**Kick-off: soft-fingered air gripper for small robot arms**

Our customer supplies handling tools to machine builders, who fit them to light robot arms. They have nothing for goods that bruise or vary in size. We will make them a gripper with soft fingers worked by air. Expect 1,000 a year.

**Work.** Round or slightly oval pieces with at least 12 mm of side to hold:
- 0.3 kg at 45 to 60 mm across, dry, with a friction coefficient of about 1, moved at up to 0.5 g
- 0.15 kg down to 35 mm across, under the same conditions

The fingers must open past the piece before coming down over it. Each builder adjusts the tool to his own product once, by hand, and must be able to repeat the setting.

**Duty.** Up to five open-and-close strokes a second, indoors, at 5 to 40 °C. A finger should last a million strokes. A worn one must be changed on the robot without losing the setting. A 50 N sideways knock low on any finger's mount must not shift it.

**Fit.**
- Height up to 100 mm, within a 160 mm circle, air fittings included
- Mass up to 250 g
- Robot stem above: 8 mm pilot, four M4 screws on a 20 mm circle, one 3 mm dowel 11 mm from the centre
- Air from the builder's own controller, −80 to +120 kPa, through 6 mm tube

**Our side.** We make handling equipment in light metal and rubber. Our moulding tools open in two halves; loose inserts are fine, powered slides are not. Assembly is by hand at a bench, with no adhesives.

# The design

**What the grip has to do**

Lifting 0.3 kg at 0.5 g takes 0.3 × 9.81 × 1.5 = 4.4 N of friction. At a coefficient of 1, that is also the total squeeze. The air is limited to 120 kPa, so the force must come from finger size, finger count and where the fingers start.

The other load is the 50 N knock. It acts about 37 mm below the mounting plate, so it tries to roll the mount with 50 × 37 = 1.9 N m.

**How many fingers**

I estimate that a hollow rubber finger 18 mm wide and 42 mm long gives 0.07 N m about its root at 120 kPa. At the gripping area, 36 mm down, that is about 2 N, plus 0.14 N for each millimetre that the work holds the finger open. These figures need a test.

With each pad set 5 mm inside the work, one finger gives 2 + 5 × 0.14 = 2.7 N.
- Two fingers give 5.4 N, a thin margin over 4.4 N, and do not centre round work.
- Four fingers add a module of nearly 60 g and pass 250 g. Their 24 mm brackets also meet after 8 mm of inward setting, which leaves the vented pads outside 35 mm work.
- Three fingers give 8.1 N and centre the piece.

**Reaching 35 to 60 mm**

Fingers fixed for 60 mm work would have to curl inward to reach 45 mm. They would then give only about 5 N against 4.4 N. So each module slides on the plate.

At the widest setting the vented pads stand on a circle of about 53 mm, measured 36 mm down the finger. Moving each module 11 mm inward brings that to about 31 mm. Work of 45 to 60 mm can then always have the pads 5 mm inside it. The brackets meet at 13 mm of travel.

Two M4 screws per module run in slots 10 mm apart, and their nuts sit in a T-slot across the bracket. Slackened, they allow radial travel, 2 mm sideways each way with the nuts wholly inside, and about 11° of swivel for oval work. A scale with 1 mm ticks between the slots makes the radial setting repeatable.

Swivel and sideways position have no scale, and a round gauge leaves the swivel free. The instructions therefore have the builder scribe a line on the plate's underside, along the side of each bracket where more of the plate shows. With the bracket central, the arm reaches 13.25 − 12 = 1.25 mm past it on both sides, which leaves room for the line.

**Holding the setting**

At 1.5 N m each screw pulls 1.5 / (0.2 × 0.004) = 1,875 N. With friction of 0.2, the pair holds 750 N against a 50 N knock.

The plate is 6061-T6, 8 mm thick, with a 5.6 mm pocket in each arm. The 2.4 mm floor, two 0.8 mm washers and a 4 mm head add up to 8 mm, so the heads end flush with the top. The price is a thin floor over the 6 mm slot mouth. I estimate 150 MPa there at 1.5 N m and 205 MPa at 2 N m, against about 240 MPa at yield, so 2 N m is the limit. A thousand plates a year are milled from flat bar in two set-ups.

The bracket is a 6063-T6 extrusion, because its T-slot and foot lip run straight through. It is sawn a little over width, then milled to 24 mm and drilled. Each nut bears on 2 × 1.1 × 9.5 = 21 mm² of slot lip, or 90 MPa at 1.5 N m.

**A finger that curls toward its pad**

The finger is one hollow piece of silicone, 55 Shore A. Polyurethane resists wear better but stiffens more toward 5 °C, which would change the stroke.

Three hollow ridges at 10.5 mm pitch form the back. Their faces are 1.7 mm thick, the flanks and valleys 1.5 mm. The pad side is 4.8 mm thick and hardly stretches, so pressure lengthens the back and curls the finger inward. Vacuum draws the ridges together and opens it. I expect 16 mm of inward tip travel at +100 kPa and 13 mm outward at −80 kPa. Vented, the finger leans out 3.5°.

Each finger needs 4.4 / 3 = 1.5 N at 36 mm, or 0.053 N m, against the estimated 0.07 N m. It is its own actuator, hinge and return spring, so there is no bearing or gearing to size.

**Getting the core out**

Moulding the finger in two halves would need a glued seam, which is ruled out. Instead, silicone is injected round a one-piece core bar, a loose insert clamped between the mould halves. The finger is then stripped off through its root.

The core's fins measure about 53 mm round. The finger's air channel, which has to pass over them, measures 36 mm round between the ridges, a stretch of 1.5. That is why the ridge crests are 2.5 mm thick: thinner crests would mean taller fins. Edges in the channel and chambers are rounded at least 1.2 mm, so no wall flexes on a notch inside. Outside, the valleys' corners have only 0.5 mm; if they crack in the life test, that radius must grow.

**Sealing soft rubber to a hard fitting**

A fitting screwed into the rubber would pass its tightening torque and the tube's drag to the finger. Here the root is a block shut in a housing, with its open end over a nozzle on the housing's back wall. The root's lip is 3 mm thick where the gap is 2.33 mm, a squeeze of 22%. The nozzle's end also presses 0.6 mm into a seat in the root, which keeps the root against the bracket under vacuum.

Milling that housing would mean cutting a gap 2 mm wide at the bottom of a 19.8 mm deep room. At 3,000 a year it is die-cast in A380. The room, nozzle and neck opening all face the bracket, so two die halves form them without slides. The port and screw seats are machined afterwards.

Two M3 screws 15 mm apart hold the housing. In the knock, each carries 25 N directly and 50 × 22.2 / 15 = 74 N from the moment, together 78 N. At 0.6 N m each holds about 200 N by friction.

**Air lines**

Each housing takes a bought M5 push-in elbow for 6 mm tube. A straight fitting and the tube's bend beyond it would leave the 160 mm circle. The elbow swivels, so the tube can rise beside the plate. There is no wiring.

**Assembly and finger changes**

1. Wet the finger's lip with alcohol and press the root into the housing.
2. Lay on the bracket, drive the two M3 screws, then fit the elbow.
3. Hang two clamp screws and their nuts on one arm of the plate.
4. Slide a module sideways over these nuts and tighten it, then do the same on the next arm.
5. Slacken the screws, centre the fingers on a round gauge and tighten to 1.5 N m.

To change a finger, swing the elbow clear of the screwdriver and undo the two M3 screws. Housing and finger come away outward, and the bracket keeps its setting.

**Check against the brief**

- **0.3 kg, 45 to 60 mm:** 8.1 N against 4.4 N by estimate; to be tested. The figure is for 120 kPa.
- **0.15 kg at 35 mm:** the pads sit about 2 mm inside, for 6.8 N against 2.2 N; to be tested.
- **12 mm of side:** met. The pads' arrow heads lie within 42 − 33.5 = 8.5 mm of the tips.
- **Opening past the work:** the pads must move out more than 5 mm, and the tips should move 13 mm; to be tested.
- **Hand setting, repeatable:** met. The radius has 11 mm of travel and a 1 mm scale. The scribed line brings back the sideways position and the swivel: an error of 0.2 mm over 10 mm of line is about 1°.
- **Five strokes a second:** to be tested with the builder's tubes and controller.
- **A million strokes:** to be tested.
- **5 to 40 °C:** to be tested for stroke at both ends.
- **Finger change:** met.
- **50 N knock:** met. The screw joints hold as above. The bracket sees about 3 MPa of bending at its screw holes and 4 MPa of twist. The roll puts 80 N on each wall of the plate's arm, or 80 × 19 / 35 = 43 MPa if the wall stood alone.
- **Size:** met, 90 mm high and within a 140 mm circle with the tubes pointing up, 143 mm with an elbow turned sideways.
- **Mass:** 212 g estimated, in a range of 185 to 240 g; to be weighed.
- **Stem and air supply:** the stem's pattern and the tube size are met; sealing and finger strength from −80 to +120 kPa are to be tested. The stem's screws and dowel must not pass through the plate, because the brackets slide beneath them.
- **Volume, two-half tools, no adhesive:** met.

Weak spots: on damp or dusty work, at 1 g, or with pads set only to touch, I would rate the tool at 0.15 kg. Loss of air can drop the piece, and so can a torn finger. The tool's instructions therefore require a guard round the space where it can fall.

The fingers have no hard stop, so pressure must stay at or below 120 kPa. Three relief valves set to open at 130 kPa must therefore come in the box, one for each line; they aren't in the parts list yet. They fit on tees at the controller, so they add nothing to the tool's mass, and vacuum only pulls them shut. The instructions state the flow that a valve can pass, which the controller must not exceed. Before release, a burst test must show that the fingers stand the valve's full-flow pressure.

design.py (build123d, millimetres) builds the pieces and their assembly, and ends with product, the parts list, where each made piece names the folder of its shop programs. Its other words: bodies: what moves as one, the first standing still; joins: how the copies of a body hold; joints: a tree, each at 0 in the pose drawn; after: joints that move first; holds_by: the pair that keeps a setting, or hand, or load; order: each copy with the way it comes from, and how far; show: about six seconds of the product at work; stands: false if it is held, hung or bolted down; mounted: what a wall, door or bench holds; comes_out: pulls right out; flexes: a piece that bends as the hinge; part_of: the larger machine; carries: the load of its use; yearly: how many are made in a year; spec: the ratings, loads, sizes and flows of such a product; turn: leaves its place by turning; drives: what moves each axis; tools: tool points with their payload.

FILE: design.py
"""Three-finger pneumatic soft gripper: a slotted three-arm plate and three bellows finger modules."""
import functools
from math import acos, asin, atan2, degrees, radians, tan

from build123d import *


# Layout. A module's own frame: x outward from the face between bracket and housing, z up from the housing's underside.
ARMS = 3
FIRST_ARM = 90
ARM_ANGLES = [FIRST_ARM + k * 360 / ARMS for k in range(ARMS)]
MODULE_R = 25  # at the widest setting
FINGER_FREE = 42
PORT_Z = 14
LUG_SCREW_Z = 25
LUG_SCREW_PITCH = 15
CLAMP_PITCH = 10
M3, M3_PITCH, M3_CLEAR = 3, 0.5, 3.4
M4, M4_PITCH = 4, 0.7
M5, M5_PITCH, M5_CORE = 5, 0.8, 4.2
DRILL_POINT = 140

# Bracket
BRACKET_W = 24
BRACKET_H = 40
UPRIGHT_T = 5
HEAD_REACH = 13
HEAD_H = 10
CHIN = 4.2
PROFILE_R = 0.5
TEE_X = 7.2
TEE_MOUTH = 6  # slot 6, for the slide-in block nuts of 20 mm profiles
TEE_W = 9.4
TEE_LIP = 2.4
TEE_LIP_ROOT = 1.9
TEE_LIP_LAND = 1.1  # 21 mm2 under each nut: 120 MPa at 2 N m
TEE_SIDE = 5
TEE_DEPTH = 8.3
TEE_R = 0.3
TEE_FLOOR_R = 1.2
TONGUE_H = 8
TONGUE_W = 16
TONGUE_FLANGE_W = 18.3
TONGUE_FLANGE_T = 2.5
TONGUE_STEP_R = 1.6
SHOULDER_R = 2.7
LIP_H = 1.9  # the lip under the finger's root
LIP_REACH = 0.8
TIE_HOLE_D = 5.5
TIE_HOLE_X = -1.3
TIE_HOLE_Z = 35
PIN_HOLE_D = 3.2
PIN_HOLE_X = -2.5
PIN_HOLE_Z = 15
PIN_HOLE_DEPTH = 7
TAP_CHAMFER = 0.15
END_BREAK = 0.25  # round both ends and their holes; it leads the nuts into the T-slot

# Plate
PLATE_T = 8
ARM_W = 26.5
ARM_END = 40.5
ARM_CORNER_R = 3
ARM_BLEND_R = 15
EDGE_BREAK = 0.4
POCKET_FROM = 13
POCKET_TO = 37.5
POCKET_W = 20
POCKET_DEPTH = 5.6  # the floor spans the T-slot's mouth: under its 9 mm washers it bends to 150 MPa at 1.5 N m and 205 at 2 N m
POCKET_R = 3
SLOT_L = 15  # between centres
SLOT_W = 4.2
HUB_BORE = 8
HUB_PCD = 20  # four M4 for the robot's flange stem
HUB_SCREWS = 4
HUB_DOWEL_D = 3
HUB_DOWEL_X = 11
HUB_CHAMFER = 0.5
MOUTH_CHAMFER = 0.2
TICK_STEP = 1  # the setting scale between the slots
TICK_SHORT = 1.6
TICK_LONG = 3.2
TICK_DEPTH = 0.15
CLAMP_R = MODULE_R + TEE_X
SLOT_MID = CLAMP_R - SLOT_L / 2
PLATE_Z = FINGER_FREE + BRACKET_H

# Slot nut, bought: slide-in block nut for slot 6, M4, one for each clamp screw
NUT_L = 9.5
NUT_W = 8.5
NUT_T = 3.5
NUT_BEVEL = 1.5
NUT_BEVEL_R = 1.5
NUT_NECK_W = 5.8
NUT_NECK_H = 1.5

# Housing
HOUSING_W = 22.5
HOUSING_H = 21.5
HOUSING_DEPTH = 23.8
HOUSING_R = 2.8
HOUSING_BACK_R = 2.6
SIDE_DRAFT = 1.5
ROOF_DRAFT = 1
LUG_T = 5
LUG_TOP = 28.9
LUG_R = 3.6
LUG_BLEND_R = 1.2
LUG_EDGE_R = 0.5
RUN_OUT = 0.04  # the blends run out into the flanks and the underside
SINK_D = 6
SINK_RIM = 0.6
EAR_REACH = 4.6
EAR_H = 7.8
EAR_TOP_R = 2.8
EAR_BOTTOM_R = 2.4
EAR_ROOT_H = 1
EAR_ROOT_R = 1.8
EAR_STEP = 0.25  # the seam at the die's parting line
BOSS_D = 10
BOSS_H = 1.5
BOSS_DRAFT = 5
BOSS_BLEND_R = 0.7
BOSS_EDGE_R = 0.2
SEAT_D = 8.2  # spot face for the elbow's gasket; the boss stands round it as a ring
SEAT_DEPTH = 0.3
PORT_THREAD_L = 5  # air port M5 x 0.8, tapped in the housing and sealed on its face
PORT_DRILL_L = 6.2
ROOM_W = 18.8  # the room for the finger's root
ROOM_H = 18
ROOM_FLOOR = 2
ROOM_DEPTH = 19.8
ROOM_R = 5
ROOM_BACK_R = 0.8
ROOM_DRAFT = 2
NECK_GAP_DEPTH = 12.3
NECK_GAP_R = 4
NOZZLE_L = 6  # the nozzle is cast on the room's back wall, round the port
NOZZLE_DRAFT = 3
NOZZLE_WALL = 1.4  # at its end
NOZZLE_END_R = 0.6
NOZZLE_BORE_L = 5.5
NOZZLE_BORE_R = 1.5
GLAND_W = 2  # between the nozzle's foot and the room's walls
ROOM_Z = ROOM_FLOOR + ROOM_H / 2
NOZZLE_END = ROOM_DEPTH - NOZZLE_L
BOSS_TOP = HOUSING_DEPTH + BOSS_H
PORT_SEAT = BOSS_TOP - SEAT_DEPTH

# Finger, tear-resistant liquid silicone of 55 Shore A: heights are taken from its base face, stations from the housing's underside toward the tip
FINGER_W = 18
FINGER_DEPTH = 21
FINGER_SPLAY = 3.5  # outward, when vented
BASE_X = LIP_REACH
SOLE_T = 3  # up to the mould's parting line
PARTING_STEP = 0.2
PAD_T = 1.3
PAD_START = 1.2
PAD_EDGE_R = 0.6
TIP_W = 12.8
TIP_TAPER_L = 9
TAPER_BLEND_R = 12
TIP_CORNER_R = 0.8
FLANK_DRAFT = 7
RIDGES = 3
RIDGE_FIRST = 6.4
RIDGE_PITCH = 10.5
RIDGE_T = 6.2
LAST_RIDGE_EXTRA = 0.5
RIDGE_DRAFT = 4.5
RIDGE_R = 2.5
RIDGE_EDGE_R = 2.1
VALLEY_H = 10
VALLEY_R = 0.5  # no notch where the rubber flexes; the edge blends run round it instead of meeting in a mitre
VALLEY_RIB_H = 0.7
VALLEY_RIB_R = 0.8
VALLEY_RIB_ARCH = 18
NOSE_ROOT_H = 12.8
NOSE_TIP_H = 5.8
NOSE_CROWN_R = 16
NOSE_BLEND_R = 2.5
NOSE_FULLNESS = 0.9
BARS = 5
BAR_FIRST = 8.7
BAR_PITCH = RIDGE_PITCH / 2
BAR_L = 11.5
BAR_W = 2.6
BAR_R = 0.7
TREAD_DEPTH = 0.7
TREAD_DRAFT = 15
ARROW_START = 33.5
ARROW_W = 11
ARROW_L = 5.8
ARROW_BULGE_R = 11
PIP_STATION = 35.8  # what is left of the gate, in the arrow head
PIP_D = 1.4
PIP_DRAFT = 2
NECK_L = 7
WALL = 1.7  # the air chambers and their walls
FLANK_WALL = 1.5
VALLEY_WALL = 1.5
CREST_WALL = 2.5  # keeps the core's fins within 1.5 times the neck's girth, so that the finger strips off them
CHANNEL_FLOOR = 3.5
CHAMBER_R = 1.5
CHAMBER_EDGE_R = 1.2  # on every edge of the air room: no notch at the foot of a wall, and no edge on the core that could cut it
CHAMBER_END = 36
CHAMBER_END_R = 1.6
CHAMBER_END_H = 6.5
THROAT_L = 9.4  # the way from the nozzle to the channel, swept so that the finger slides off its core
HEEL_R = 8
ROOT_PLAY = 0.1  # the root, its lip and its seat
ROOT_CHAMFER = 0.5
ROOT_DEPTH = 18  # it ends 1.8 short of the gland's floor, so that the lip has room to spread
ROOT_SQUEEZE = 0.6  # the nozzle's end presses the root's seat this far, and so holds the root on the bracket against vacuum
ROOT_SEAT_R = 0.5
LIP_CROWN = 16
LIP_T = 3.2  # 3 once its crown is rounded, where the gland is 2.33 wide: squeezed by 22%
LIP_CROWN_R = 2
LIP_LEAD_IN = 28
LIP_RELIEF = 22
ROOT_SEAT = NOZZLE_END + ROOT_SQUEEZE
RIDGE_STATIONS = [RIDGE_FIRST + k * RIDGE_PITCH for k in range(RIDGES)]
VALLEY_STATIONS = [s - RIDGE_PITCH / 2 for s in RIDGE_STATIONS]
FINGER_IN_MODULE = Location((BASE_X, 0, 0), (0, 90 - FINGER_SPLAY, 0))

# Push-in elbow, M5 for 6 mm tube, tightened to 1 N m; its grab ring, seals and the sleeve's 1 mm stroke are left out
TUBE_D = 6
ELBOW_BORE = 2.5
ELBOW_THREAD_L = 4
GASKET_D = 7.6
GASKET_T = 0.4
GASKET_FREE = 0.5
HEX_TURN = 10
KNEE_DROP = 3.7
KNEE_R = 3.6
HEX_AF = 8
HEX_L = 8.3
HEX_NECK = 1.3
HEX_CHAMFER = 0.7
SWIVEL_D = 4.6  # the stem's end inside the body
SWIVEL_L = 3.4
ELBOW_AXIS = 13.5
LEG_D = 7.2
KNEE_D = 9
KNEE_H = 2.8
BARREL_D = 11.5
BARREL_TOP = 12.8
BARREL_R = 1.8
GUIDE_D = 10.4
GUIDE_T = 1.1
GUIDE_SEAT_D = 8.6  # the guide ring's seat in the body
GUIDE_SEAT_L = 4
SLEEVE_D = 7.2
SLEEVE_GAP = 1
CAP_D = 11.2
CAP_T = 1.4
CAP_CHAMFER = 0.3
TUBE_STOP = 2.4
UNIT_PLAY = 0.05

# Fasteners
CLAMP_SCREW_L = 10  # M4 with an ISO 4762 head and both washers captive, tightened to 1.5 N m
CAP_HEAD_D, CAP_HEAD_H, CAP_KEY, CAP_SOCKET = 7, 4, 3, 2.2
KNURL_TEETH, KNURL_DEPTH = 30, 0.15
WAIST_D, WAIST_L = 3.5, 2.2  # the thread is rolled after the washers are on, and keeps them there
WASHER_D, WASHER_BORE, WASHER_T = 9, 3.6, 0.8  # ISO 10673, type N
SPRING_D, SPRING_T, SPRING_SPLIT = 7, 0.8, 0.25  # drawn pressed flat
LUG_SCREW_L = 8  # ISO 2009 M3, tightened to 0.6 N m
FLAT_HEAD_D, FLAT_HEAD_RIM, DRIVER_SLOT_W, DRIVER_SLOT_DEPTH = 5.5, 0.3, 0.8, 0.8
DRIVER_SLOT_TURN = 45
LUG_SCREW_X = LUG_T - SINK_RIM - (SINK_D - FLAT_HEAD_D) / 2 + FLAT_HEAD_RIM

# Work. No wire, board or sensor: three 6 mm tubes bring -80 to +120 kPa from a separate controller to the elbows.
TIP_IN, TIP_OUT = 16, 13  # at +100 kPa and at -80 kPa
BAR_LIMIT = 1.2
TORQUE_RATED, TORQUE_PEAK = 0.06, 0.07  # N m about a finger's root at 100 and 120 kPa: 1.7 and 2 N on the pad's arrow head, and 0.14 N more for each mm that the work holds it open
CYCLES_A_SECOND = 5
SETTING_USED = 11  # one module alone slides 15; three together meet at 13, their tips on a circle of 28
NARROW_GRIP = 14  # degrees of curl that bring the tips nearly together at that setting
GRAMS = 212
# The rated load is an estimate. It holds at 120 kPa and up to 0.5 g, on dry work (friction 1) that covers the arrow heads, each pad set 5 inside it:
# 8.1 N of grip against 4.4 N. On damp or dusty work (friction 0.6), at 1 g, or with the pads set only to touch, it carries half as much.
PAYLOAD_KG = 0.3
KNOCK = 50  # N
HINGE_H = SOLE_T  # the sole keeps its length

ON_Z = (Align.CENTER, Align.CENTER, Align.MIN)
UNDER_Z = (Align.CENTER, Align.CENTER, Align.MAX)


def slope(angle):
    return tan(radians(angle))


def rounded_outline(corners):
    """A closed outline from (x, y) or (x, y, radius) corners."""
    corners = list(corners)
    anticlockwise = sum(a[0] * b[1] - a[1] * b[0] for a, b in zip(corners, corners[1:] + corners[:1])) > 0
    with BuildSketch(mode=Mode.PRIVATE) as outline:
        Polygon(*[c[:2] for c in corners][::1 if anticlockwise else -1], align=None)
        for x, y, radius in (c for c in corners if len(c) == 3):
            fillet(outline.vertices().sort_by_distance((x, y, 0))[0], radius)
    return outline.sketch.face()


def both_sides(half):
    """Corners on the +y side, followed by their mirror images."""
    return half + [(c[0], -c[1], *c[2:]) for c in reversed(half) if c[1]]


def walls(builder, axis):
    """The faces that run along an axis."""
    return builder.faces().filter_by(lambda f: abs(f.normal_at().dot(axis.direction)) < 0.01)


def turned(corners):
    """A body of revolution about z from (radius, z) corners."""
    with BuildPart(mode=Mode.PRIVATE) as body:
        revolve(Plane.XZ * rounded_outline(corners), Axis.Z)
    return body.part


def room_outline(depth, inset=0, radius=None):
    """The section of the room for the finger's root at a depth, less an inset all round; its x runs along the finger."""
    less = depth * slope(ROOM_DRAFT) + inset
    with BuildSketch(mode=Mode.PRIVATE) as outline:
        RectangleRounded(ROOM_H - 2 * less, ROOM_W - 2 * less, radius or ROOM_R - less)
    return outline.sketch.face()


def tapered(plane, outline, length, angle):
    """A prism that stands on a plane and narrows away from it; a negative angle widens it."""
    with BuildPart(mode=Mode.PRIVATE) as prism:
        extrude(plane * outline, amount=length, dir=plane.z_dir)
        draft(walls(prism, Axis(plane.origin, plane.z_dir)), plane, angle)
    return prism.part


def facing_back(plane):
    return Plane(origin=plane.origin, x_dir=plane.x_dir, z_dir=-plane.z_dir)


# ---------------------------------------------------------------- plate

def plate_corners():
    """The outline, anticlockwise: each arm's two corners and the blend to the next."""
    arm = [(ARM_END, -ARM_W / 2, ARM_CORNER_R), (ARM_END, ARM_W / 2, ARM_CORNER_R), (ARM_W / 2 / slope(180 / ARMS), ARM_W / 2, ARM_BLEND_R)]
    return [(*tuple(Vector(x, y).rotate(Axis.Z, angle))[:2], radius) for angle in ARM_ANGLES for x, y, radius in arm]


def scale_ticks():
    """Radius and length of each tick along an arm."""
    return [(CLAMP_R - k * TICK_STEP, TICK_SHORT if k % 5 else TICK_LONG) for k in range(int(SLOT_L / TICK_STEP) + 1)]


def make_plate():
    floor = PLATE_T - POCKET_DEPTH
    with BuildPart() as plate:
        extrude(rounded_outline(plate_corners()), amount=PLATE_T)
        with BuildSketch(Plane.XY.offset(floor)):
            with PolarLocations((POCKET_FROM + POCKET_TO) / 2, ARMS, FIRST_ARM):
                RectangleRounded(POCKET_TO - POCKET_FROM, POCKET_W, POCKET_R)
        extrude(amount=POCKET_DEPTH, mode=Mode.SUBTRACT)
        chamfer(plate.edges().group_by(Axis.Z)[-1] + plate.edges().group_by(Axis.Z)[0], EDGE_BREAK)
        with BuildSketch():
            with PolarLocations(SLOT_MID, ARMS, FIRST_ARM):
                with GridLocations(0, CLAMP_PITCH, 1, 2):
                    SlotCenterToCenter(SLOT_L, SLOT_W)
        extrude(amount=floor, mode=Mode.SUBTRACT)
        for face in (Plane.XY.offset(PLATE_T), Plane(origin=(0, 0, 0), x_dir=(1, 0, 0), z_dir=(0, 0, -1))):
            with Locations(face):
                CounterSinkHole(HUB_BORE / 2, HUB_BORE / 2 + HUB_CHAMFER, PLATE_T, 90)  # pilot for the robot's flange stem
                with PolarLocations(HUB_PCD / 2, HUB_SCREWS, 180 / HUB_SCREWS):
                    CounterSinkHole(M4 / 2, M4 / 2 + MOUTH_CHAMFER, PLATE_T, 90)
                with Locations((HUB_DOWEL_X, 0)):
                    CounterSinkHole(HUB_DOWEL_D / 2, HUB_DOWEL_D / 2 + MOUTH_CHAMFER, PLATE_T, 90)
        with BuildSketch(Plane.XY.offset(floor)):
            for radius, length in scale_ticks():
                with PolarLocations(radius, ARMS, FIRST_ARM):
                    SlotCenterToCenter(length, 2 * TICK_DEPTH, rotation=90)
        extrude(amount=-0.9 * TICK_DEPTH, taper=45, mode=Mode.SUBTRACT)
    return plate.part


# ---------------------------------------------------------------- bracket

def bracket_corners():
    """The extruded section, as (x, z)."""
    top, under = BRACKET_H, BRACKET_H - HEAD_H
    flank = [(TEE_MOUTH / 2, top, TEE_R), (TEE_MOUTH / 2, top - TEE_LIP), (TEE_MOUTH / 2 + TEE_LIP_LAND, top - TEE_LIP),
             (TEE_W / 2, top - TEE_LIP_ROOT, TEE_R), (TEE_W / 2, top - TEE_SIDE, TEE_FLOOR_R)]
    tee = [(TEE_X + c[0], *c[1:]) for c in flank] + [(TEE_X, top - TEE_DEPTH, TEE_FLOOR_R)] + [(TEE_X - c[0], *c[1:]) for c in reversed(flank)]
    return [(-UPRIGHT_T, 0, PROFILE_R), (LIP_REACH, 0, PROFILE_R), (LIP_REACH, LIP_H, TEE_R), (0, LIP_H), (0, under, 2 * PROFILE_R),
            (HEAD_REACH - CHIN, under, 2 * PROFILE_R), (HEAD_REACH, under + CHIN, 2 * PROFILE_R), (HEAD_REACH, top, PROFILE_R),
            *tee, (-UPRIGHT_T, top, 2 * PROFILE_R)]


BRACKET_TAPS = [(-LUG_SCREW_PITCH / 2, LUG_SCREW_Z), (LUG_SCREW_PITCH / 2, LUG_SCREW_Z), (0, PORT_Z)]


def make_bracket():
    with BuildPart() as bracket:
        extrude(Plane.XZ * rounded_outline(bracket_corners()), amount=BRACKET_W / 2, both=True)
        with BuildPart(mode=Mode.PRIVATE) as notch:  # room for both ears of the housing
            with BuildSketch(Plane.XZ.offset(TONGUE_FLANGE_W / 2)):
                Rectangle(4 * UPRIGHT_T, 2 * (TONGUE_H + SHOULDER_R))
                with Locations((0, TONGUE_H)):
                    RectangleRounded(4 * UPRIGHT_T, 4 * UPRIGHT_T, SHOULDER_R, align=(Align.MAX, Align.MIN), mode=Mode.SUBTRACT)
            extrude(amount=BRACKET_W / 2)
            with BuildSketch(Plane.XZ.offset(TONGUE_W / 2)):
                with Locations((-TONGUE_FLANGE_T, TONGUE_H)):
                    RectangleRounded(4 * UPRIGHT_T, 4 * UPRIGHT_T, TONGUE_STEP_R, align=(Align.MAX, Align.MAX))
            extrude(amount=BRACKET_W / 2)
            mirror(about=Plane.XZ)
        add(notch.part, mode=Mode.SUBTRACT)
        with Locations(Plane.XZ.offset(BRACKET_W / 2)):  # joining holes, for modules set side by side
            with Locations((TIE_HOLE_X, TIE_HOLE_Z)):
                Hole(TIE_HOLE_D / 2)
        for side in (1, -1):
            with Locations(Plane(origin=(PIN_HOLE_X, side * BRACKET_W / 2, PIN_HOLE_Z), z_dir=(0, side, 0))):
                Hole(PIN_HOLE_D / 2, PIN_HOLE_DEPTH)
        chamfer(bracket.edges().group_by(Axis.Y)[0] + bracket.edges().group_by(Axis.Y)[-1], END_BREAK)
        for y, z in BRACKET_TAPS:  # two for the housing, one spare
            with Locations(Plane(origin=(-UPRIGHT_T, y, z), z_dir=(-1, 0, 0))):
                CounterSinkHole(M3 / 2, M3 / 2 + TAP_CHAMFER, UPRIGHT_T, 90)
    return bracket.part


# ---------------------------------------------------------------- slot nut (bought)
# z = 0 is the shoulders, which bear under the T-slot's lips.

def make_slot_nut():
    with BuildPart() as nut:
        flank = [(NUT_NECK_W / 2, NUT_NECK_H), (NUT_NECK_W / 2, 0), (NUT_W / 2, 0), (NUT_W / 2, NUT_BEVEL - NUT_T, NUT_BEVEL_R), (NUT_W / 2 - NUT_BEVEL, -NUT_T, NUT_BEVEL_R)]
        extrude(Plane.XZ * rounded_outline(flank + [(-c[0], *c[1:]) for c in reversed(flank)]), amount=NUT_L / 2, both=True)
        with Locations((0, 0, NUT_NECK_H)):
            CounterSinkHole(M4 / 2, M4 / 2 + MOUTH_CHAMFER, NUT_NECK_H + NUT_T, 90)
    return nut.part


# ---------------------------------------------------------------- housing

ROOM_MOUTH = Plane(origin=(0, 0, ROOM_Z), x_dir=(0, 0, -1), z_dir=(1, 0, 0))


def housing_flanks(width, way=1):
    """The drafted width of the casting, from the parting face outward (way = 1) or toward the ears (way = -1)."""
    return rounded_outline(both_sides([(0, width / 2), (way * 2 * HOUSING_DEPTH, width / 2 - 2 * HOUSING_DEPTH * slope(SIDE_DRAFT))]))


@functools.cache
def housing_skin():
    """The outside of the body, lug and boss: what the die's cover half forms."""
    drop = lambda x: x * slope(ROOF_DRAFT)
    with BuildPart(mode=Mode.PRIVATE) as skin:
        side_view = [(0, 0), (HOUSING_DEPTH, drop(HOUSING_DEPTH)), (HOUSING_DEPTH, HOUSING_H - drop(HOUSING_DEPTH)),
                     (LUG_T, HOUSING_H - drop(LUG_T)), (LUG_T, LUG_TOP - 2 * drop(LUG_T)), (0, LUG_TOP)]
        extrude(Plane.XZ * rounded_outline(side_view), amount=HOUSING_W, both=True)
        extrude(housing_flanks(HOUSING_W + 2 * RUN_OUT), amount=2 * LUG_TOP, both=True, mode=Mode.INTERSECT)
        lengthwise = lambda e: abs(e.tangent_at().X) > 0.9
        fillet([e for e in skin.edges() if lengthwise(e) and e.center().Z > LUG_SCREW_Z], LUG_R)
        fillet([e for e in skin.edges() if lengthwise(e) and e.center().Z < HOUSING_H], HOUSING_R)
        fillet(skin.faces().sort_by(Axis.X)[-1].edges(), HOUSING_BACK_R)
        fillet(skin.edges().sort_by_distance((LUG_T, 0, LUG_TOP))[0], LUG_EDGE_R)
        fillet(skin.edges().sort_by_distance((LUG_T, 0, HOUSING_H))[0], LUG_BLEND_R)
        extrude(housing_flanks(HOUSING_W), amount=2 * LUG_TOP, both=True, mode=Mode.INTERSECT)
        with Locations(Plane.YZ.offset(HOUSING_DEPTH)):
            with Locations((0, PORT_Z)):
                Cone(BOSS_D / 2 + BOSS_H * slope(BOSS_DRAFT), BOSS_D / 2 - BOSS_H * slope(BOSS_DRAFT), 2 * BOSS_H)
        fillet(skin.edges().sort_by_distance((HOUSING_DEPTH, 0, PORT_Z - BOSS_D / 2))[0], BOSS_BLEND_R)
        fillet(skin.faces().sort_by(Axis.X)[-1].edges(), BOSS_EDGE_R)
    return skin.part


@functools.cache
def housing_room():
    """The room for the finger's root, which ends in a gland round the nozzle, and the gap in the floor for its neck."""
    bore_inset = GLAND_W + NOZZLE_L * slope(NOZZLE_DRAFT) + NOZZLE_WALL
    with BuildPart(mode=Mode.PRIVATE) as room:
        add(tapered(ROOM_MOUTH, room_outline(0), ROOM_DEPTH, ROOM_DRAFT))
        with BuildPart(mode=Mode.SUBTRACT) as nozzle:
            add(tapered(facing_back(ROOM_MOUTH.offset(ROOM_DEPTH)), room_outline(ROOM_DEPTH, GLAND_W), NOZZLE_L, NOZZLE_DRAFT))
            fillet(nozzle.faces().sort_by(Axis.X)[0].edges(), NOZZLE_END_R)
        fillet(room.faces().sort_by(Axis.X)[-1].edges(), ROOM_BACK_R)
        with BuildPart() as bore:
            add(tapered(ROOM_MOUTH.offset(NOZZLE_END), room_outline(ROOM_DEPTH, bore_inset, NOZZLE_BORE_R), NOZZLE_BORE_L, NOZZLE_DRAFT))
            fillet(bore.faces().sort_by(Axis.X)[-1].edges(), ROOM_BACK_R)
        gap = both_sides([(0, ROOM_W / 2), (NECK_GAP_DEPTH, ROOM_W / 2 - NECK_GAP_DEPTH * slope(ROOM_DRAFT), NECK_GAP_R)])
        extrude(rounded_outline(gap), amount=ROOM_Z, both=True)
    return room.part


@functools.cache
def housing_ears():
    """Two ears that straddle the bracket's tongue."""
    rise = EAR_REACH * slope(ROOM_DRAFT)
    with BuildPart(mode=Mode.PRIVATE) as ears:
        add(housing_skin().mirror(Plane.YZ))  # they carry on the body's sides, drafted the other way
        side_view = [(EAR_REACH, EAR_H + EAR_ROOT_H), (0, EAR_H + EAR_ROOT_H), (-EAR_ROOT_H, EAR_H, EAR_ROOT_R),
                     (-EAR_REACH, EAR_H - rise, EAR_TOP_R), (-EAR_REACH + rise, -RUN_OUT, EAR_BOTTOM_R), (EAR_REACH, -RUN_OUT)]
        extrude(Plane.XZ * rounded_outline(side_view), amount=HOUSING_W, both=True, mode=Mode.INTERSECT)
        extrude(housing_flanks(HOUSING_W - 2 * EAR_STEP, -1), amount=HOUSING_H, both=True, mode=Mode.INTERSECT)
        between = both_sides([(0, ROOM_W / 2), (-2 * EAR_REACH, ROOM_W / 2 + 2 * rise)])
        extrude(rounded_outline(between), amount=HOUSING_H, both=True, mode=Mode.SUBTRACT)
    return ears.part


def make_housing():
    with BuildPart() as housing:
        add(housing_skin())
        add(housing_room(), mode=Mode.SUBTRACT)
        add(housing_ears())
        with Locations(Plane.YZ.offset(PORT_SEAT)):
            with Locations((0, PORT_Z)):
                Cylinder(SEAT_D / 2, BOSS_H, align=ON_Z, mode=Mode.SUBTRACT)
                CounterSinkHole(M5 / 2, M5 / 2 + TAP_CHAMFER, PORT_THREAD_L, 90)
                add(turned([(0, 0), (M5_CORE / 2, 0), (M5_CORE / 2, -PORT_DRILL_L), (0, -PORT_DRILL_L - M5_CORE / 2 / slope(DRILL_POINT / 2))]), mode=Mode.SUBTRACT)
        with Locations(Plane.YZ.offset(LUG_T - SINK_RIM)):
            with Locations(*BRACKET_TAPS[:2]):
                CounterSinkHole(M3_CLEAR / 2, SINK_D / 2, LUG_T, 90)
    return housing.part


# ---------------------------------------------------------------- finger
# It lies as in its mould: x is the station, z the height over the base face.

PARTING = Plane.XY.offset(SOLE_T)
PAD_FACE = Plane.XY.offset(-PAD_T)
TIP_TAPER = degrees(atan2((FINGER_W - TIP_W) / 2, TIP_TAPER_L))


def finger_plan(inset, start, end, round_tip):
    """The outline seen from the back: parallel sides, then a taper to the tip."""
    half = FINGER_W / 2 - inset
    knee = FINGER_FREE - TIP_TAPER_L - inset * slope(TIP_TAPER / 2)
    tip = half - (end - knee) * slope(TIP_TAPER)
    tip_r = NOSE_FULLNESS * tip / slope(45 - TIP_TAPER / 2) if round_tip else TIP_CORNER_R
    return rounded_outline(both_sides([(start, half), (knee, half, TAPER_BLEND_R), (end, tip, tip_r)]))


def ridge_flank(station, side, height, inset=0):
    """A point on a ridge's face toward the root (side = -1) or toward the tip (side = 1)."""
    half = RIDGE_T / 2 + (FINGER_DEPTH - height) * slope(RIDGE_DRAFT) - inset
    if side > 0 and station == RIDGE_STATIONS[-1]:
        half += LAST_RIDGE_EXTRA
    return station + side * half, height


def bellows_corners(inset, valley, crest, crest_r, valley_r):
    """The side view from the first valley to the last ridge's crest."""
    corners = []
    for station in RIDGE_STATIONS:
        corners += [(*ridge_flank(station, -1, valley, inset), valley_r), (*ridge_flank(station, -1, crest, inset), crest_r),
                    (*ridge_flank(station, 1, crest, inset), crest_r), (*ridge_flank(station, 1, valley, inset), valley_r)]
    return corners[:-1]


@functools.cache
def finger_back():
    """Ridges, valleys and nose: all that lies behind the parting line."""
    last = RIDGE_STATIONS[-1]
    brow = Vector(ridge_flank(last, 1, NOSE_ROOT_H)[0], 0, NOSE_ROOT_H)
    down_the_nose = Plane(origin=brow, x_dir=(0, 1, 0), z_dir=Vector(FINGER_FREE, 0, NOSE_TIP_H) - brow)
    with BuildPart(mode=Mode.PRIVATE) as back:
        side_view = [(-2 * NECK_L, SOLE_T), (-2 * NECK_L, VALLEY_H), *bellows_corners(0, VALLEY_H, FINGER_DEPTH, RIDGE_R, VALLEY_R), ridge_flank(last, 1, SOLE_T)]
        extrude(Plane.XZ * rounded_outline(side_view), amount=FINGER_W / 2, both=True)
        with BuildPart():  # the nose, crowned across
            with BuildSketch(down_the_nose):
                Circle(NOSE_CROWN_R, align=(Align.CENTER, Align.MAX))
            extrude(amount=FINGER_W, both=True)
            with Locations((last, 0, SOLE_T)):
                Box(FINGER_W, FINGER_W, FINGER_DEPTH, align=(Align.MIN, Align.CENTER, Align.MIN), mode=Mode.INTERSECT)
        fillet(back.edges().sort_by_distance(brow)[0], NOSE_BLEND_R)
        with BuildPart(mode=Mode.INTERSECT) as flanks:
            extrude(PARTING * finger_plan(PARTING_STEP, -NECK_L, FINGER_FREE - PARTING_STEP, True), amount=FINGER_DEPTH)
            draft(walls(flanks, Axis.Z), PARTING, FLANK_DRAFT)
        crosswise = lambda e: e.geom_type == GeomType.LINE and abs(e.tangent_at().Y) > 0.99
        fillet([e for e in back.edges() if not crosswise(e) and e.center().Z > FINGER_DEPTH - 0.01], RIDGE_EDGE_R)
        with BuildPart():  # a slim arched rib stiffens each valley
            with Locations(*[Plane.YZ.offset(station).shift_origin((station, 0, VALLEY_H + VALLEY_RIB_H - VALLEY_RIB_ARCH)) for station in VALLEY_STATIONS]):
                Torus(VALLEY_RIB_ARCH - VALLEY_RIB_R, VALLEY_RIB_R)
            split(bisect_by=Plane.XY.offset(VALLEY_H - VALLEY_RIB_R))
    return back.part


@functools.cache
def finger_sole():
    """The thick side that hardly stretches, with the ribbed pad."""
    with BuildPart(mode=Mode.PRIVATE) as sole:
        extrude(PARTING * finger_plan(0, -NECK_L, FINGER_FREE, False), amount=-SOLE_T - PAD_T)
        groove = [(-2 * NECK_L, 0), (PAD_START - PAD_T * slope(TREAD_DRAFT), 0), (PAD_START, -PAD_T, PAD_EDGE_R), (PAD_START + PAD_T, -PAD_T),
                  (PAD_START + PAD_T, -2 * PAD_T), (-2 * NECK_L, -2 * PAD_T)]
        extrude(Plane.XZ * rounded_outline(groove), amount=FINGER_W, both=True, mode=Mode.SUBTRACT)
        with BuildSketch(PAD_FACE):  # five bars and an arrow head, sunk in the pad
            with BuildLine():
                Line((ARROW_START, ARROW_W / 2), (ARROW_START, -ARROW_W / 2))
                RadiusArc((ARROW_START, -ARROW_W / 2), (ARROW_START + ARROW_L, 0), -ARROW_BULGE_R)
                RadiusArc((ARROW_START + ARROW_L, 0), (ARROW_START, ARROW_W / 2), -ARROW_BULGE_R)
            make_face()
            fillet(vertices(), BAR_R)
            with Locations(*[(BAR_FIRST + k * BAR_PITCH, 0) for k in range(BARS)]):
                RectangleRounded(BAR_W, BAR_L, BAR_R)
        extrude(amount=TREAD_DEPTH, mode=Mode.SUBTRACT)
        draft([f for f in walls(sole, Axis.Z) if f.bounding_box().size.Z < TREAD_DEPTH + 0.01], PAD_FACE, -TREAD_DRAFT)
        with Locations(PAD_FACE):
            with Locations((PIP_STATION, 0)):
                Cone(PIP_D / 2, PIP_D / 2 - TREAD_DEPTH * slope(PIP_DRAFT), TREAD_DEPTH, align=ON_Z)
    return sole.part


ROOT_FACE = Plane(FINGER_IN_MODULE.inverse() * Location(ROOM_MOUTH))


@functools.cache
def finger_skin():
    """The whole outside: what the mould's two halves form."""
    with BuildPart(mode=Mode.PRIVATE) as skin:
        add(tapered(ROOT_FACE, room_outline(0, ROOT_PLAY), ROOT_DEPTH, ROOM_DRAFT))
        chamfer(skin.faces().sort_by(Axis.Z)[-1].edges(), ROOT_CHAMFER)
        add(finger_sole())
        add(finger_back())
    return skin.part


def throat_wall(side, height):
    """A point on the throat's wall toward the root's end (side = -1) or toward the tip (side = 1)."""
    foot = ROOT_FACE.from_local_coords((side * THROAT_L / 2, 0, 0))
    return foot.X + (height - foot.Z) * slope(FINGER_SPLAY), height


@functools.cache
def finger_mouth():
    """The inside of the lip: a lead-in, the crown that seals on the nozzle, and the seat for the nozzle's end."""
    crown, outline = ROOT_FACE.offset(LIP_CROWN), room_outline(LIP_CROWN, ROOT_PLAY + LIP_T)
    with BuildPart(mode=Mode.PRIVATE) as mouth:
        add(tapered(crown, outline, ROOT_DEPTH - LIP_CROWN, -LIP_LEAD_IN))
        add(tapered(facing_back(crown), outline, LIP_CROWN - ROOT_SEAT, -LIP_RELIEF))
        depth = lambda shape: ROOT_FACE.to_local_coords(shape.center()).Z
        fillet(mouth.edges().filter_by(lambda e: abs(depth(e) - LIP_CROWN) < 0.01), LIP_CROWN_R)
        fillet(mouth.faces().sort_by(depth)[0].edges(), ROOT_SEAT_R)
    return mouth.part


@functools.cache
def finger_air():
    """The air room, which the core forms: mouth, throat, one channel behind the sole, and a chamber in each ridge."""
    valley, top = VALLEY_H - VALLEY_WALL, (ROOT_SEAT + LIP_CROWN) / 2
    throat = [(*throat_wall(-1, CHANNEL_FLOOR), HEEL_R), throat_wall(-1, top), throat_wall(1, top), (*throat_wall(1, valley), WALL + VALLEY_R)]
    chambers = bellows_corners(WALL, valley, FINGER_DEPTH - CREST_WALL, CHAMBER_R, WALL + VALLEY_R)
    nose = [(*ridge_flank(RIDGE_STATIONS[-1], 1, valley, WALL), NOSE_BLEND_R), (CHAMBER_END, CHAMBER_END_H, CHAMBER_END_R), (CHAMBER_END, CHANNEL_FLOOR, CHAMBER_END_R)]
    inset = PARTING_STEP + FLANK_WALL
    with BuildPart(mode=Mode.PRIVATE) as air:
        extrude(finger_plan(inset, -FINGER_FREE, FINGER_FREE - PARTING_STEP, True), amount=FINGER_DEPTH)
        draft(walls(air, Axis.Z), PARTING, FLANK_DRAFT)
        extrude(Plane.XZ * rounded_outline(throat + chambers + nose), amount=FINGER_W, both=True, mode=Mode.INTERSECT)
        fillet([e for e in air.faces().sort_by(Axis.Z)[0].edges() if abs(e.center().Y) > 1], CHAMBER_EDGE_R)  # it runs on round each flank
        add(finger_mouth())
    return air.part


def make_finger():
    with BuildPart() as finger:
        add(finger_skin())
        add(finger_air(), mode=Mode.SUBTRACT)
    return finger.part


# ---------------------------------------------------------------- push-in elbow (bought)
# z = 0 is the hexagon's seat, the thread points to -z, and the tube goes in from +x.

TUBE_AXIS = Plane(origin=(0, 0, ELBOW_AXIS), x_dir=(0, 1, 0), z_dir=(1, 0, 0))


def make_elbow_stem():
    foot, corner = HEX_AF / 2 - UNIT_PLAY, HEX_AF / 2 + HEX_CHAMFER
    with BuildPart() as stem:
        with BuildSketch():
            RegularPolygon(HEX_AF / 2, 6, major_radius=False, rotation=HEX_TURN)
        extrude(amount=HEX_L)
        add(turned([(0, 0), (foot, 0), (foot, HEX_NECK), (corner, HEX_NECK + HEX_CHAMFER), (corner, HEX_L - 2 * HEX_CHAMFER), (foot - UNIT_PLAY, HEX_L), (0, HEX_L)]), mode=Mode.INTERSECT)
        Cylinder(M5 / 2, ELBOW_THREAD_L, align=UNDER_Z)
        chamfer(stem.faces().sort_by(Axis.Z)[0].edges(), M5_PITCH / 2)
        with Locations((0, 0, HEX_L)):
            Cylinder(SWIVEL_D / 2, SWIVEL_L, align=ON_Z)  # the body swivels on this
        Cylinder(ELBOW_BORE / 2, 4 * HEX_L, mode=Mode.SUBTRACT)
    return stem.part


def make_elbow_gasket():
    with BuildPart() as gasket:
        Cylinder(GASKET_D / 2, GASKET_FREE, align=UNDER_Z)
        Hole(M5 / 2)
    return gasket.part


def make_elbow_body():
    with BuildPart() as body:
        with Locations((0, 0, HEX_L)):
            Cylinder(LEG_D / 2, ELBOW_AXIS - HEX_L, align=ON_Z)
        with Locations(TUBE_AXIS):
            add(turned([(0, -KNEE_DROP), (KNEE_D / 2, -KNEE_DROP, KNEE_R), (KNEE_D / 2, KNEE_H), (BARREL_D / 2, KNEE_H + BARREL_R / 2, BARREL_R),
                        (BARREL_D / 2, BARREL_TOP - BARREL_R / 2, BARREL_R), (GUIDE_D / 2, BARREL_TOP), (0, BARREL_TOP)]))
            with Locations((0, 0, BARREL_TOP)):
                CounterBoreHole(TUBE_D / 2, GUIDE_SEAT_D / 2, GUIDE_SEAT_L + 2 * SLEEVE_GAP, BARREL_TOP - TUBE_STOP)
                Hole(ELBOW_BORE / 2 + UNIT_PLAY, BARREL_TOP + ELBOW_BORE / 2)
        with Locations((0, 0, HEX_L)):
            Cylinder(SWIVEL_D / 2, SWIVEL_L, align=ON_Z, mode=Mode.SUBTRACT)
            Cylinder(ELBOW_BORE / 2, ELBOW_AXIS - HEX_L, align=ON_Z, mode=Mode.SUBTRACT)
    return body.part


def make_elbow_guide_ring():
    with BuildPart() as ring:
        with Locations(TUBE_AXIS.offset(BARREL_TOP)):
            Cylinder(GUIDE_D / 2, GUIDE_T, align=ON_Z)
            Cylinder(GUIDE_SEAT_D / 2, GUIDE_SEAT_L, align=UNDER_Z)
            Cylinder(SLEEVE_D / 2, 4 * GUIDE_SEAT_L, mode=Mode.SUBTRACT)
    return ring.part


def make_elbow_sleeve():
    with BuildPart() as sleeve:
        with Locations(TUBE_AXIS.offset(BARREL_TOP + GUIDE_T + SLEEVE_GAP)):
            Cylinder(CAP_D / 2, CAP_T, align=ON_Z)
            chamfer(sleeve.edges().filter_by(GeomType.CIRCLE), CAP_CHAMFER)
            Cylinder(SLEEVE_D / 2, SLEEVE_GAP + GUIDE_T + GUIDE_SEAT_L, align=UNDER_Z)
        with Locations(TUBE_AXIS.offset(BARREL_TOP - GUIDE_SEAT_L)):  # its bead catches under the guide ring
            Cone(SLEEVE_D / 2, (SLEEVE_D + GUIDE_SEAT_D) / 4, SLEEVE_GAP, align=UNDER_Z)
            Cylinder(TUBE_D / 2 + UNIT_PLAY, 4 * BARREL_TOP, mode=Mode.SUBTRACT)
    return sleeve.part


# ---------------------------------------------------------------- fasteners (bought)

def make_clamp_screw():
    with BuildPart() as screw:
        Cylinder(CAP_HEAD_D / 2, CAP_HEAD_H, align=ON_Z)
        Cylinder(M4 / 2, CLAMP_SCREW_L, align=UNDER_Z)
        chamfer(screw.edges().group_by(Axis.Z)[0] + screw.edges().group_by(Axis.Z)[-1], EDGE_BREAK)
        with BuildSketch():
            with PolarLocations(CAP_HEAD_D / 2, KNURL_TEETH):
                RegularPolygon(KNURL_DEPTH, 4)
        extrude(amount=CAP_HEAD_H, mode=Mode.SUBTRACT)
        with BuildSketch():
            Circle(M4)
            Circle(WAIST_D / 2, mode=Mode.SUBTRACT)
        extrude(amount=-WAIST_L, mode=Mode.SUBTRACT)
        with BuildSketch(Plane.XY.offset(CAP_HEAD_H)):
            RegularPolygon(CAP_KEY / 2, 6, major_radius=False)
        extrude(amount=-CAP_SOCKET, mode=Mode.SUBTRACT)
    return screw.part


def make_washer():
    with BuildPart() as washer:
        Cylinder(WASHER_D / 2, WASHER_T, align=ON_Z)
        Hole(WASHER_BORE / 2)
    return washer.part


def make_spring_washer():
    with BuildPart() as washer:
        Cylinder(SPRING_D / 2, SPRING_T, align=ON_Z)
        Hole(WASHER_BORE / 2)
        with Locations(Location((SPRING_D / 2, 0, SPRING_T / 2), (30, 0, 0))):
            Box(SPRING_D, SPRING_SPLIT, 4 * SPRING_T, mode=Mode.SUBTRACT)
    return washer.part


def make_lug_screw():
    cone = FLAT_HEAD_RIM + (FLAT_HEAD_D - M3) / 2
    with BuildPart() as screw:
        add(turned([(0, 0), (FLAT_HEAD_D / 2, 0), (FLAT_HEAD_D / 2, -FLAT_HEAD_RIM), (M3 / 2, -cone), (M3 / 2, -LUG_SCREW_L), (0, -LUG_SCREW_L)]))
        chamfer(screw.faces().sort_by(Axis.Z)[0].edges(), M3_PITCH * 0.6)
        Box(2 * FLAT_HEAD_D, DRIVER_SLOT_W, 2 * DRIVER_SLOT_DEPTH, mode=Mode.SUBTRACT)
    return screw.part


# ---------------------------------------------------------------- assembly

MODULES = [Rot(0, 0, angle) * Pos(MODULE_R, 0, FINGER_FREE) for angle in ARM_ANGLES]
CLAMPS = [module * Pos(TEE_X, side * CLAMP_PITCH / 2, BRACKET_H) for module in MODULES for side in (-1, 1)]
CLAMP_SEAT = PLATE_T - POCKET_DEPTH
ELBOW_X = PORT_SEAT + GASKET_T


def outward(x, y, z):
    """A place in the module whose z points outward and whose x points up."""
    return Location(Plane(origin=(x, y, z), x_dir=(0, 0, 1), z_dir=(1, 0, 0)))

ELBOWS = [module * outward(ELBOW_X, 0, PORT_Z) for module in MODULES]

if __name__ == "__main__":
    plate, bracket, nut, housing, finger = make_plate(), make_bracket(), make_slot_nut(), make_housing(), make_finger()
    stem, gasket, elbow_body, guide_ring, sleeve = make_elbow_stem(), make_elbow_gasket(), make_elbow_body(), make_elbow_guide_ring(), make_elbow_sleeve()
    clamp_screw, washer, spring_washer, lug_screw = make_clamp_screw(), make_washer(), make_spring_washer(), make_lug_screw()
    assembly = Compound(children=[
        Pos(0, 0, PLATE_Z) * plate,  # Plate-1
        *[module * bracket for module in MODULES],  # Bracket
        *[module * housing for module in MODULES],  # Housing
        *[module * FINGER_IN_MODULE * finger for module in MODULES],  # Finger
        *[module * outward(LUG_SCREW_X, y, z) * Rot(0, 0, DRIVER_SLOT_TURN) * lug_screw for module in MODULES for y, z in BRACKET_TAPS[:2]],  # Housing screw
        *[place * stem for place in ELBOWS],  # Elbow stem
        *[place * gasket for place in ELBOWS],  # Elbow gasket
        *[place * elbow_body for place in ELBOWS],  # Elbow body
        *[place * guide_ring for place in ELBOWS],  # Elbow guide ring
        *[place * sleeve for place in ELBOWS],  # Elbow release sleeve
        *[place * Pos(0, 0, -TEE_LIP) * nut for place in CLAMPS],  # Slot nut
        *[place * Pos(0, 0, CLAMP_SEAT) * washer for place in CLAMPS],  # Washer
        *[place * Pos(0, 0, CLAMP_SEAT + WASHER_T) * spring_washer for place in CLAMPS],  # Spring washer
        *[place * Pos(0, 0, CLAMP_SEAT + WASHER_T + SPRING_T) * clamp_screw for place in CLAMPS],  # Clamp screw
    ])


# ---------------------------------------------------------------- product

ELBOW = "push-in elbow M5, 6 mm tube, long hexagon, swivelling, 10 bar and vacuum"
CLAMP_SCREW = "socket cap screw M4x10, knurled, with captive spring washer and plain washer 9 x 0.8 (SEMS), A2"
ANODISED = "anodised aluminium"


def thread(male, d, pitch, start, end):
    return {"male": male, "d": d, "pitch": pitch, "from": list(start), "to": list(end)}


def point(place, *local):
    return [round(v, 3) for v in (place * Pos(*local)).position]


def way(place, *local):
    return [round(v, 5) for v in (place * Pos(*local)).position - place.position]


NUMBERS = range(1, ARMS + 1)
ELBOW_TURNING = ["Elbow body", "Elbow guide ring", "Elbow release sleeve"]
MODULE_PIECES = ["Bracket", "Housing", "Elbow stem", "Elbow gasket"]
CLAMP_PIECES = ["Washer", "Spring washer", "Clamp screw"]
# A module is set in radius, sideways and in swivel, to suit round, oval and square work, so it has no key on the plate; a round gauge between the pads centres the three.
SIDE_TRAVEL = (BRACKET_W + CLAMP_PITCH + NUT_L) / 2 + 1  # the T-slot is open at both ends; the nuts are wholly inside for 2 each way
SWIVEL = degrees(acos(1 - (SLOT_W - M4) / CLAMP_PITCH))  # until the staggered screws meet the sides of their slots
BEND_STATION = -ROOM_FLOOR  # the finger curls along its whole length
LEVER = FINGER_FREE - BEND_STATION
CURL_IN, CURL_OUT = round(degrees(asin(TIP_IN / LEVER))), round(degrees(asin(TIP_OUT / LEVER)))


def pair(piece, n):
    return [f"{piece}-{2 * n - 1}", f"{piece}-{2 * n}"]


def module_steps(n):
    out = way(MODULES[n - 1], 1, 0, 0)
    inward = [-v for v in out]
    return {"group": f"module {n}", "steps": [
        {"put": [f"Housing-{n}"]},
        {"put": [f"Finger-{n}"], "from": inward, "travel": 35},  # its lip wetted with alcohol
        {"put": [f"Bracket-{n}"], "from": inward, "travel": 25},
        {"put": pair("Housing screw", n), "from": out, "travel": 30},
        {"put": [f"{piece}-{n}" for piece in ["Elbow gasket", "Elbow stem", *ELBOW_TURNING]], "from": out, "travel": 15}]}


def clamp_steps(n):
    """Each screw is started in its nut, and both hang on the plate; the module slides over the nuts and is tightened before the next."""
    screws = [step for k in (2 * n - 1, 2 * n) for step in (
        {"put": [f"{piece}-{k}" for piece in CLAMP_PIECES], "from": [0, 0, 1], "travel": 20},
        {"put": [f"Slot nut-{k}"], "from": [0, 0, -1], "travel": 10})]
    return [*screws, {"put": [f"@module {n}"], "from": way(MODULES[n - 1], 0, 1, 0), "travel": 30}]


def curl(angle):
    return {f"finger {n}": angle for n in NUMBERS}


def setting(travel):
    return {f"setting {n}.slide": travel for n in NUMBERS}


product = {
    "name": "Three-finger pneumatic soft gripper",
    "yearly": 1000,
    "pieces": {
        "Plate": {"folder": "plate", "material": "aluminium 6061-T6", "finish": ANODISED},
        "Bracket": {"folder": "bracket", "material": "aluminium 6063-T6", "finish": ANODISED},
        "Housing": {"folder": "housing", "material": "aluminium A380", "finish": "silver paint", "threads": [thread(False, M5, M5_PITCH, (PORT_SEAT, 0, PORT_Z), (PORT_SEAT - PORT_THREAD_L, 0, PORT_Z))]},
        "Finger": {"folder": "finger", "material": "silicone", "finish": "black rubber"},
        "Slot nut": {"bought": "T-slot nut for profile 20, slot 6, M4, slide-in block 8.5 x 9.5, steel, nickel plated", "material": "mild steel", "finish": "nickel", "grams": 2.3,
                     "threads": [thread(False, M4, M4_PITCH, (0, 0, NUT_NECK_H), (0, 0, -NUT_T))]},
        "Housing screw": {"bought": "slotted countersunk screw ISO 2009 M3x8, A2, with locking patch", "material": "stainless steel 304", "finish": "stainless steel", "grams": 0.5,
                          "threads": [thread(True, M3, M3_PITCH, (0, 0, -FLAT_HEAD_RIM - (FLAT_HEAD_D - M3) / 2), (0, 0, -LUG_SCREW_L))]},
        "Elbow stem": {"bought": ELBOW, "material": "brass", "finish": "nickel", "grams": 3.8, "threads": [thread(True, M5, M5_PITCH, (0, 0, 0), (0, 0, -ELBOW_THREAD_L))]},
        "Elbow gasket": {"bought": ELBOW, "material": "rubber NBR", "finish": "light grey rubber", "grams": 0.02},
        "Elbow body": {"bought": ELBOW, "material": "pbt", "finish": "#dcdedd plastic", "grams": 1.5},
        "Elbow guide ring": {"bought": ELBOW, "material": "brass", "finish": "nickel", "grams": 0.9},
        "Elbow release sleeve": {"bought": ELBOW, "material": "pom", "finish": "#efe9e2 plastic", "grams": 0.2},
        "Washer": {"bought": CLAMP_SCREW, "material": "stainless steel 304", "finish": "stainless steel", "grams": 0.34},
        "Spring washer": {"bought": CLAMP_SCREW, "material": "stainless steel 304", "finish": "stainless steel", "grams": 0.17},
        "Clamp screw": {"bought": CLAMP_SCREW, "material": "stainless steel 304", "finish": "stainless steel", "grams": 2,
                        "threads": [thread(True, M4, M4_PITCH, (0, 0, -WAIST_L), (0, 0, -CLAMP_SCREW_L))]},
    },
    "bodies": {
        "plate": ["Plate-1"],
        **{f"clamp {n}": [copy for piece in ["Slot nut", *CLAMP_PIECES] for copy in pair(piece, n)] for n in NUMBERS},
        **{f"module {n}": [f"{piece}-{n}" for piece in MODULE_PIECES] + pair("Housing screw", n) for n in NUMBERS},
        **{f"finger {n}": [f"Finger-{n}"] for n in NUMBERS},
        **{f"elbow {n}": [f"{piece}-{n}" for piece in ELBOW_TURNING] for n in NUMBERS},
    },
    "joins": [[f"Elbow guide ring-{n}", f"Elbow body-{n}", "press"] for n in NUMBERS],
    "joints": [joint for n, module in zip(NUMBERS, MODULES) for joint in (
        {"name": f"setting {n}", "type": "turn-slide", "on": "plate", "moves": f"clamp {n}", "at": point(module, TEE_X, 0, BRACKET_H),
         "axis": way(module, 1, 0, 0), "about": [0, 0, 1], "range": {"slide": [-SLOT_L, 0], "turn": [-SWIVEL, SWIVEL]},
         "after": {f"setting {n}.slide": -SLOT_L / 2}, "holds_by": [f"Washer-{2 * n}", "Plate-1"]},
        {"name": f"sideways {n}", "type": "slide", "on": f"clamp {n}", "moves": f"module {n}", "at": point(module, TEE_X, 0, BRACKET_H),
         "axis": way(module, 0, 1, 0), "range": [-SIDE_TRAVEL, SIDE_TRAVEL], "comes_out": True, "holds_by": [f"Slot nut-{2 * n}", f"Bracket-{n}"]},
        {"name": f"finger {n}", "type": "hinge", "on": f"module {n}", "moves": f"finger {n}", "flexes": f"Finger-{n}",
         "at": point(module * FINGER_IN_MODULE, BEND_STATION, 0, HINGE_H), "axis": way(module, 0, 1, 0), "range": [-CURL_OUT, CURL_IN]},
        {"name": f"elbow swivel {n}", "type": "hinge", "on": f"module {n}", "moves": f"elbow {n}", "at": point(module, ELBOW_X + HEX_L, 0, PORT_Z),
         "axis": way(module, 1, 0, 0), "holds_by": [f"Elbow stem-{n}", f"Elbow body-{n}"]})],  # held by the friction of the unit's O-ring
    "drives": [{"joint": f"finger {n}", "by": [f"Housing-{n}", f"Finger-{n}"], "rated": TORQUE_RATED, "peak": TORQUE_PEAK, "speed": 2 * (CURL_IN + CURL_OUT) * CYCLES_A_SECOND} for n in NUMBERS],
    "spec": {"grams": GRAMS, "size": [None, None, PLATE_Z + PLATE_T], "mates": [["Plate-1", f"PCD {HUB_PCD}"]],
             "loads": [load for n, module in zip(NUMBERS, MODULES) for load in (
                 {"in": f"Finger-{n}", "bar": BAR_LIMIT},
                 {"on": f"Housing-{n}", "newtons": KNOCK, "way": way(module, 0, 1, 0), "at": point(module, HOUSING_DEPTH / 2, -HOUSING_W / 2, HOUSING_R)})],
             "flows": [{"of": "air", "bar": BAR_LIMIT, "in": point(place, BARREL_TOP - GUIDE_SEAT_L - 1, 0, ELBOW_AXIS),
                        "out": point(module * FINGER_IN_MODULE, RIDGE_STATIONS[-1], 0, VALLEY_H), "bore": 2} for place, module in zip(ELBOWS, MODULES)]},
    "carries": [{"on": [f"Finger-{n}" for n in NUMBERS], "newtons": round(9.81 * PAYLOAD_KG)}],
    "tools": [{"on": f"Finger-{n}", "at": point(module * FINGER_IN_MODULE, ARROW_START, 0, -PAD_T), "payload_kg": PAYLOAD_KG / ARMS} for n, module in zip(NUMBERS, MODULES)],
    "order": [*[module_steps(n) for n in NUMBERS], {"put": ["Plate-1"]}, *[step for n in NUMBERS for step in clamp_steps(n)]],
    "show": [{"move": curl(-CURL_OUT), "seconds": 0.7}, {"move": curl(CURL_IN), "seconds": 1}, {"move": curl(0), "seconds": 0.6},
             {"move": setting(-SETTING_USED), "seconds": 0.9},
             {"move": curl(-CURL_OUT), "seconds": 0.6}, {"move": curl(NARROW_GRIP), "seconds": 0.9}, {"move": curl(0), "seconds": 0.5},
             {"move": setting(0), "seconds": 0.9}],
    "stands": False,
    "mounted": ["Plate-1"],
    "part_of": "robot arm",
}
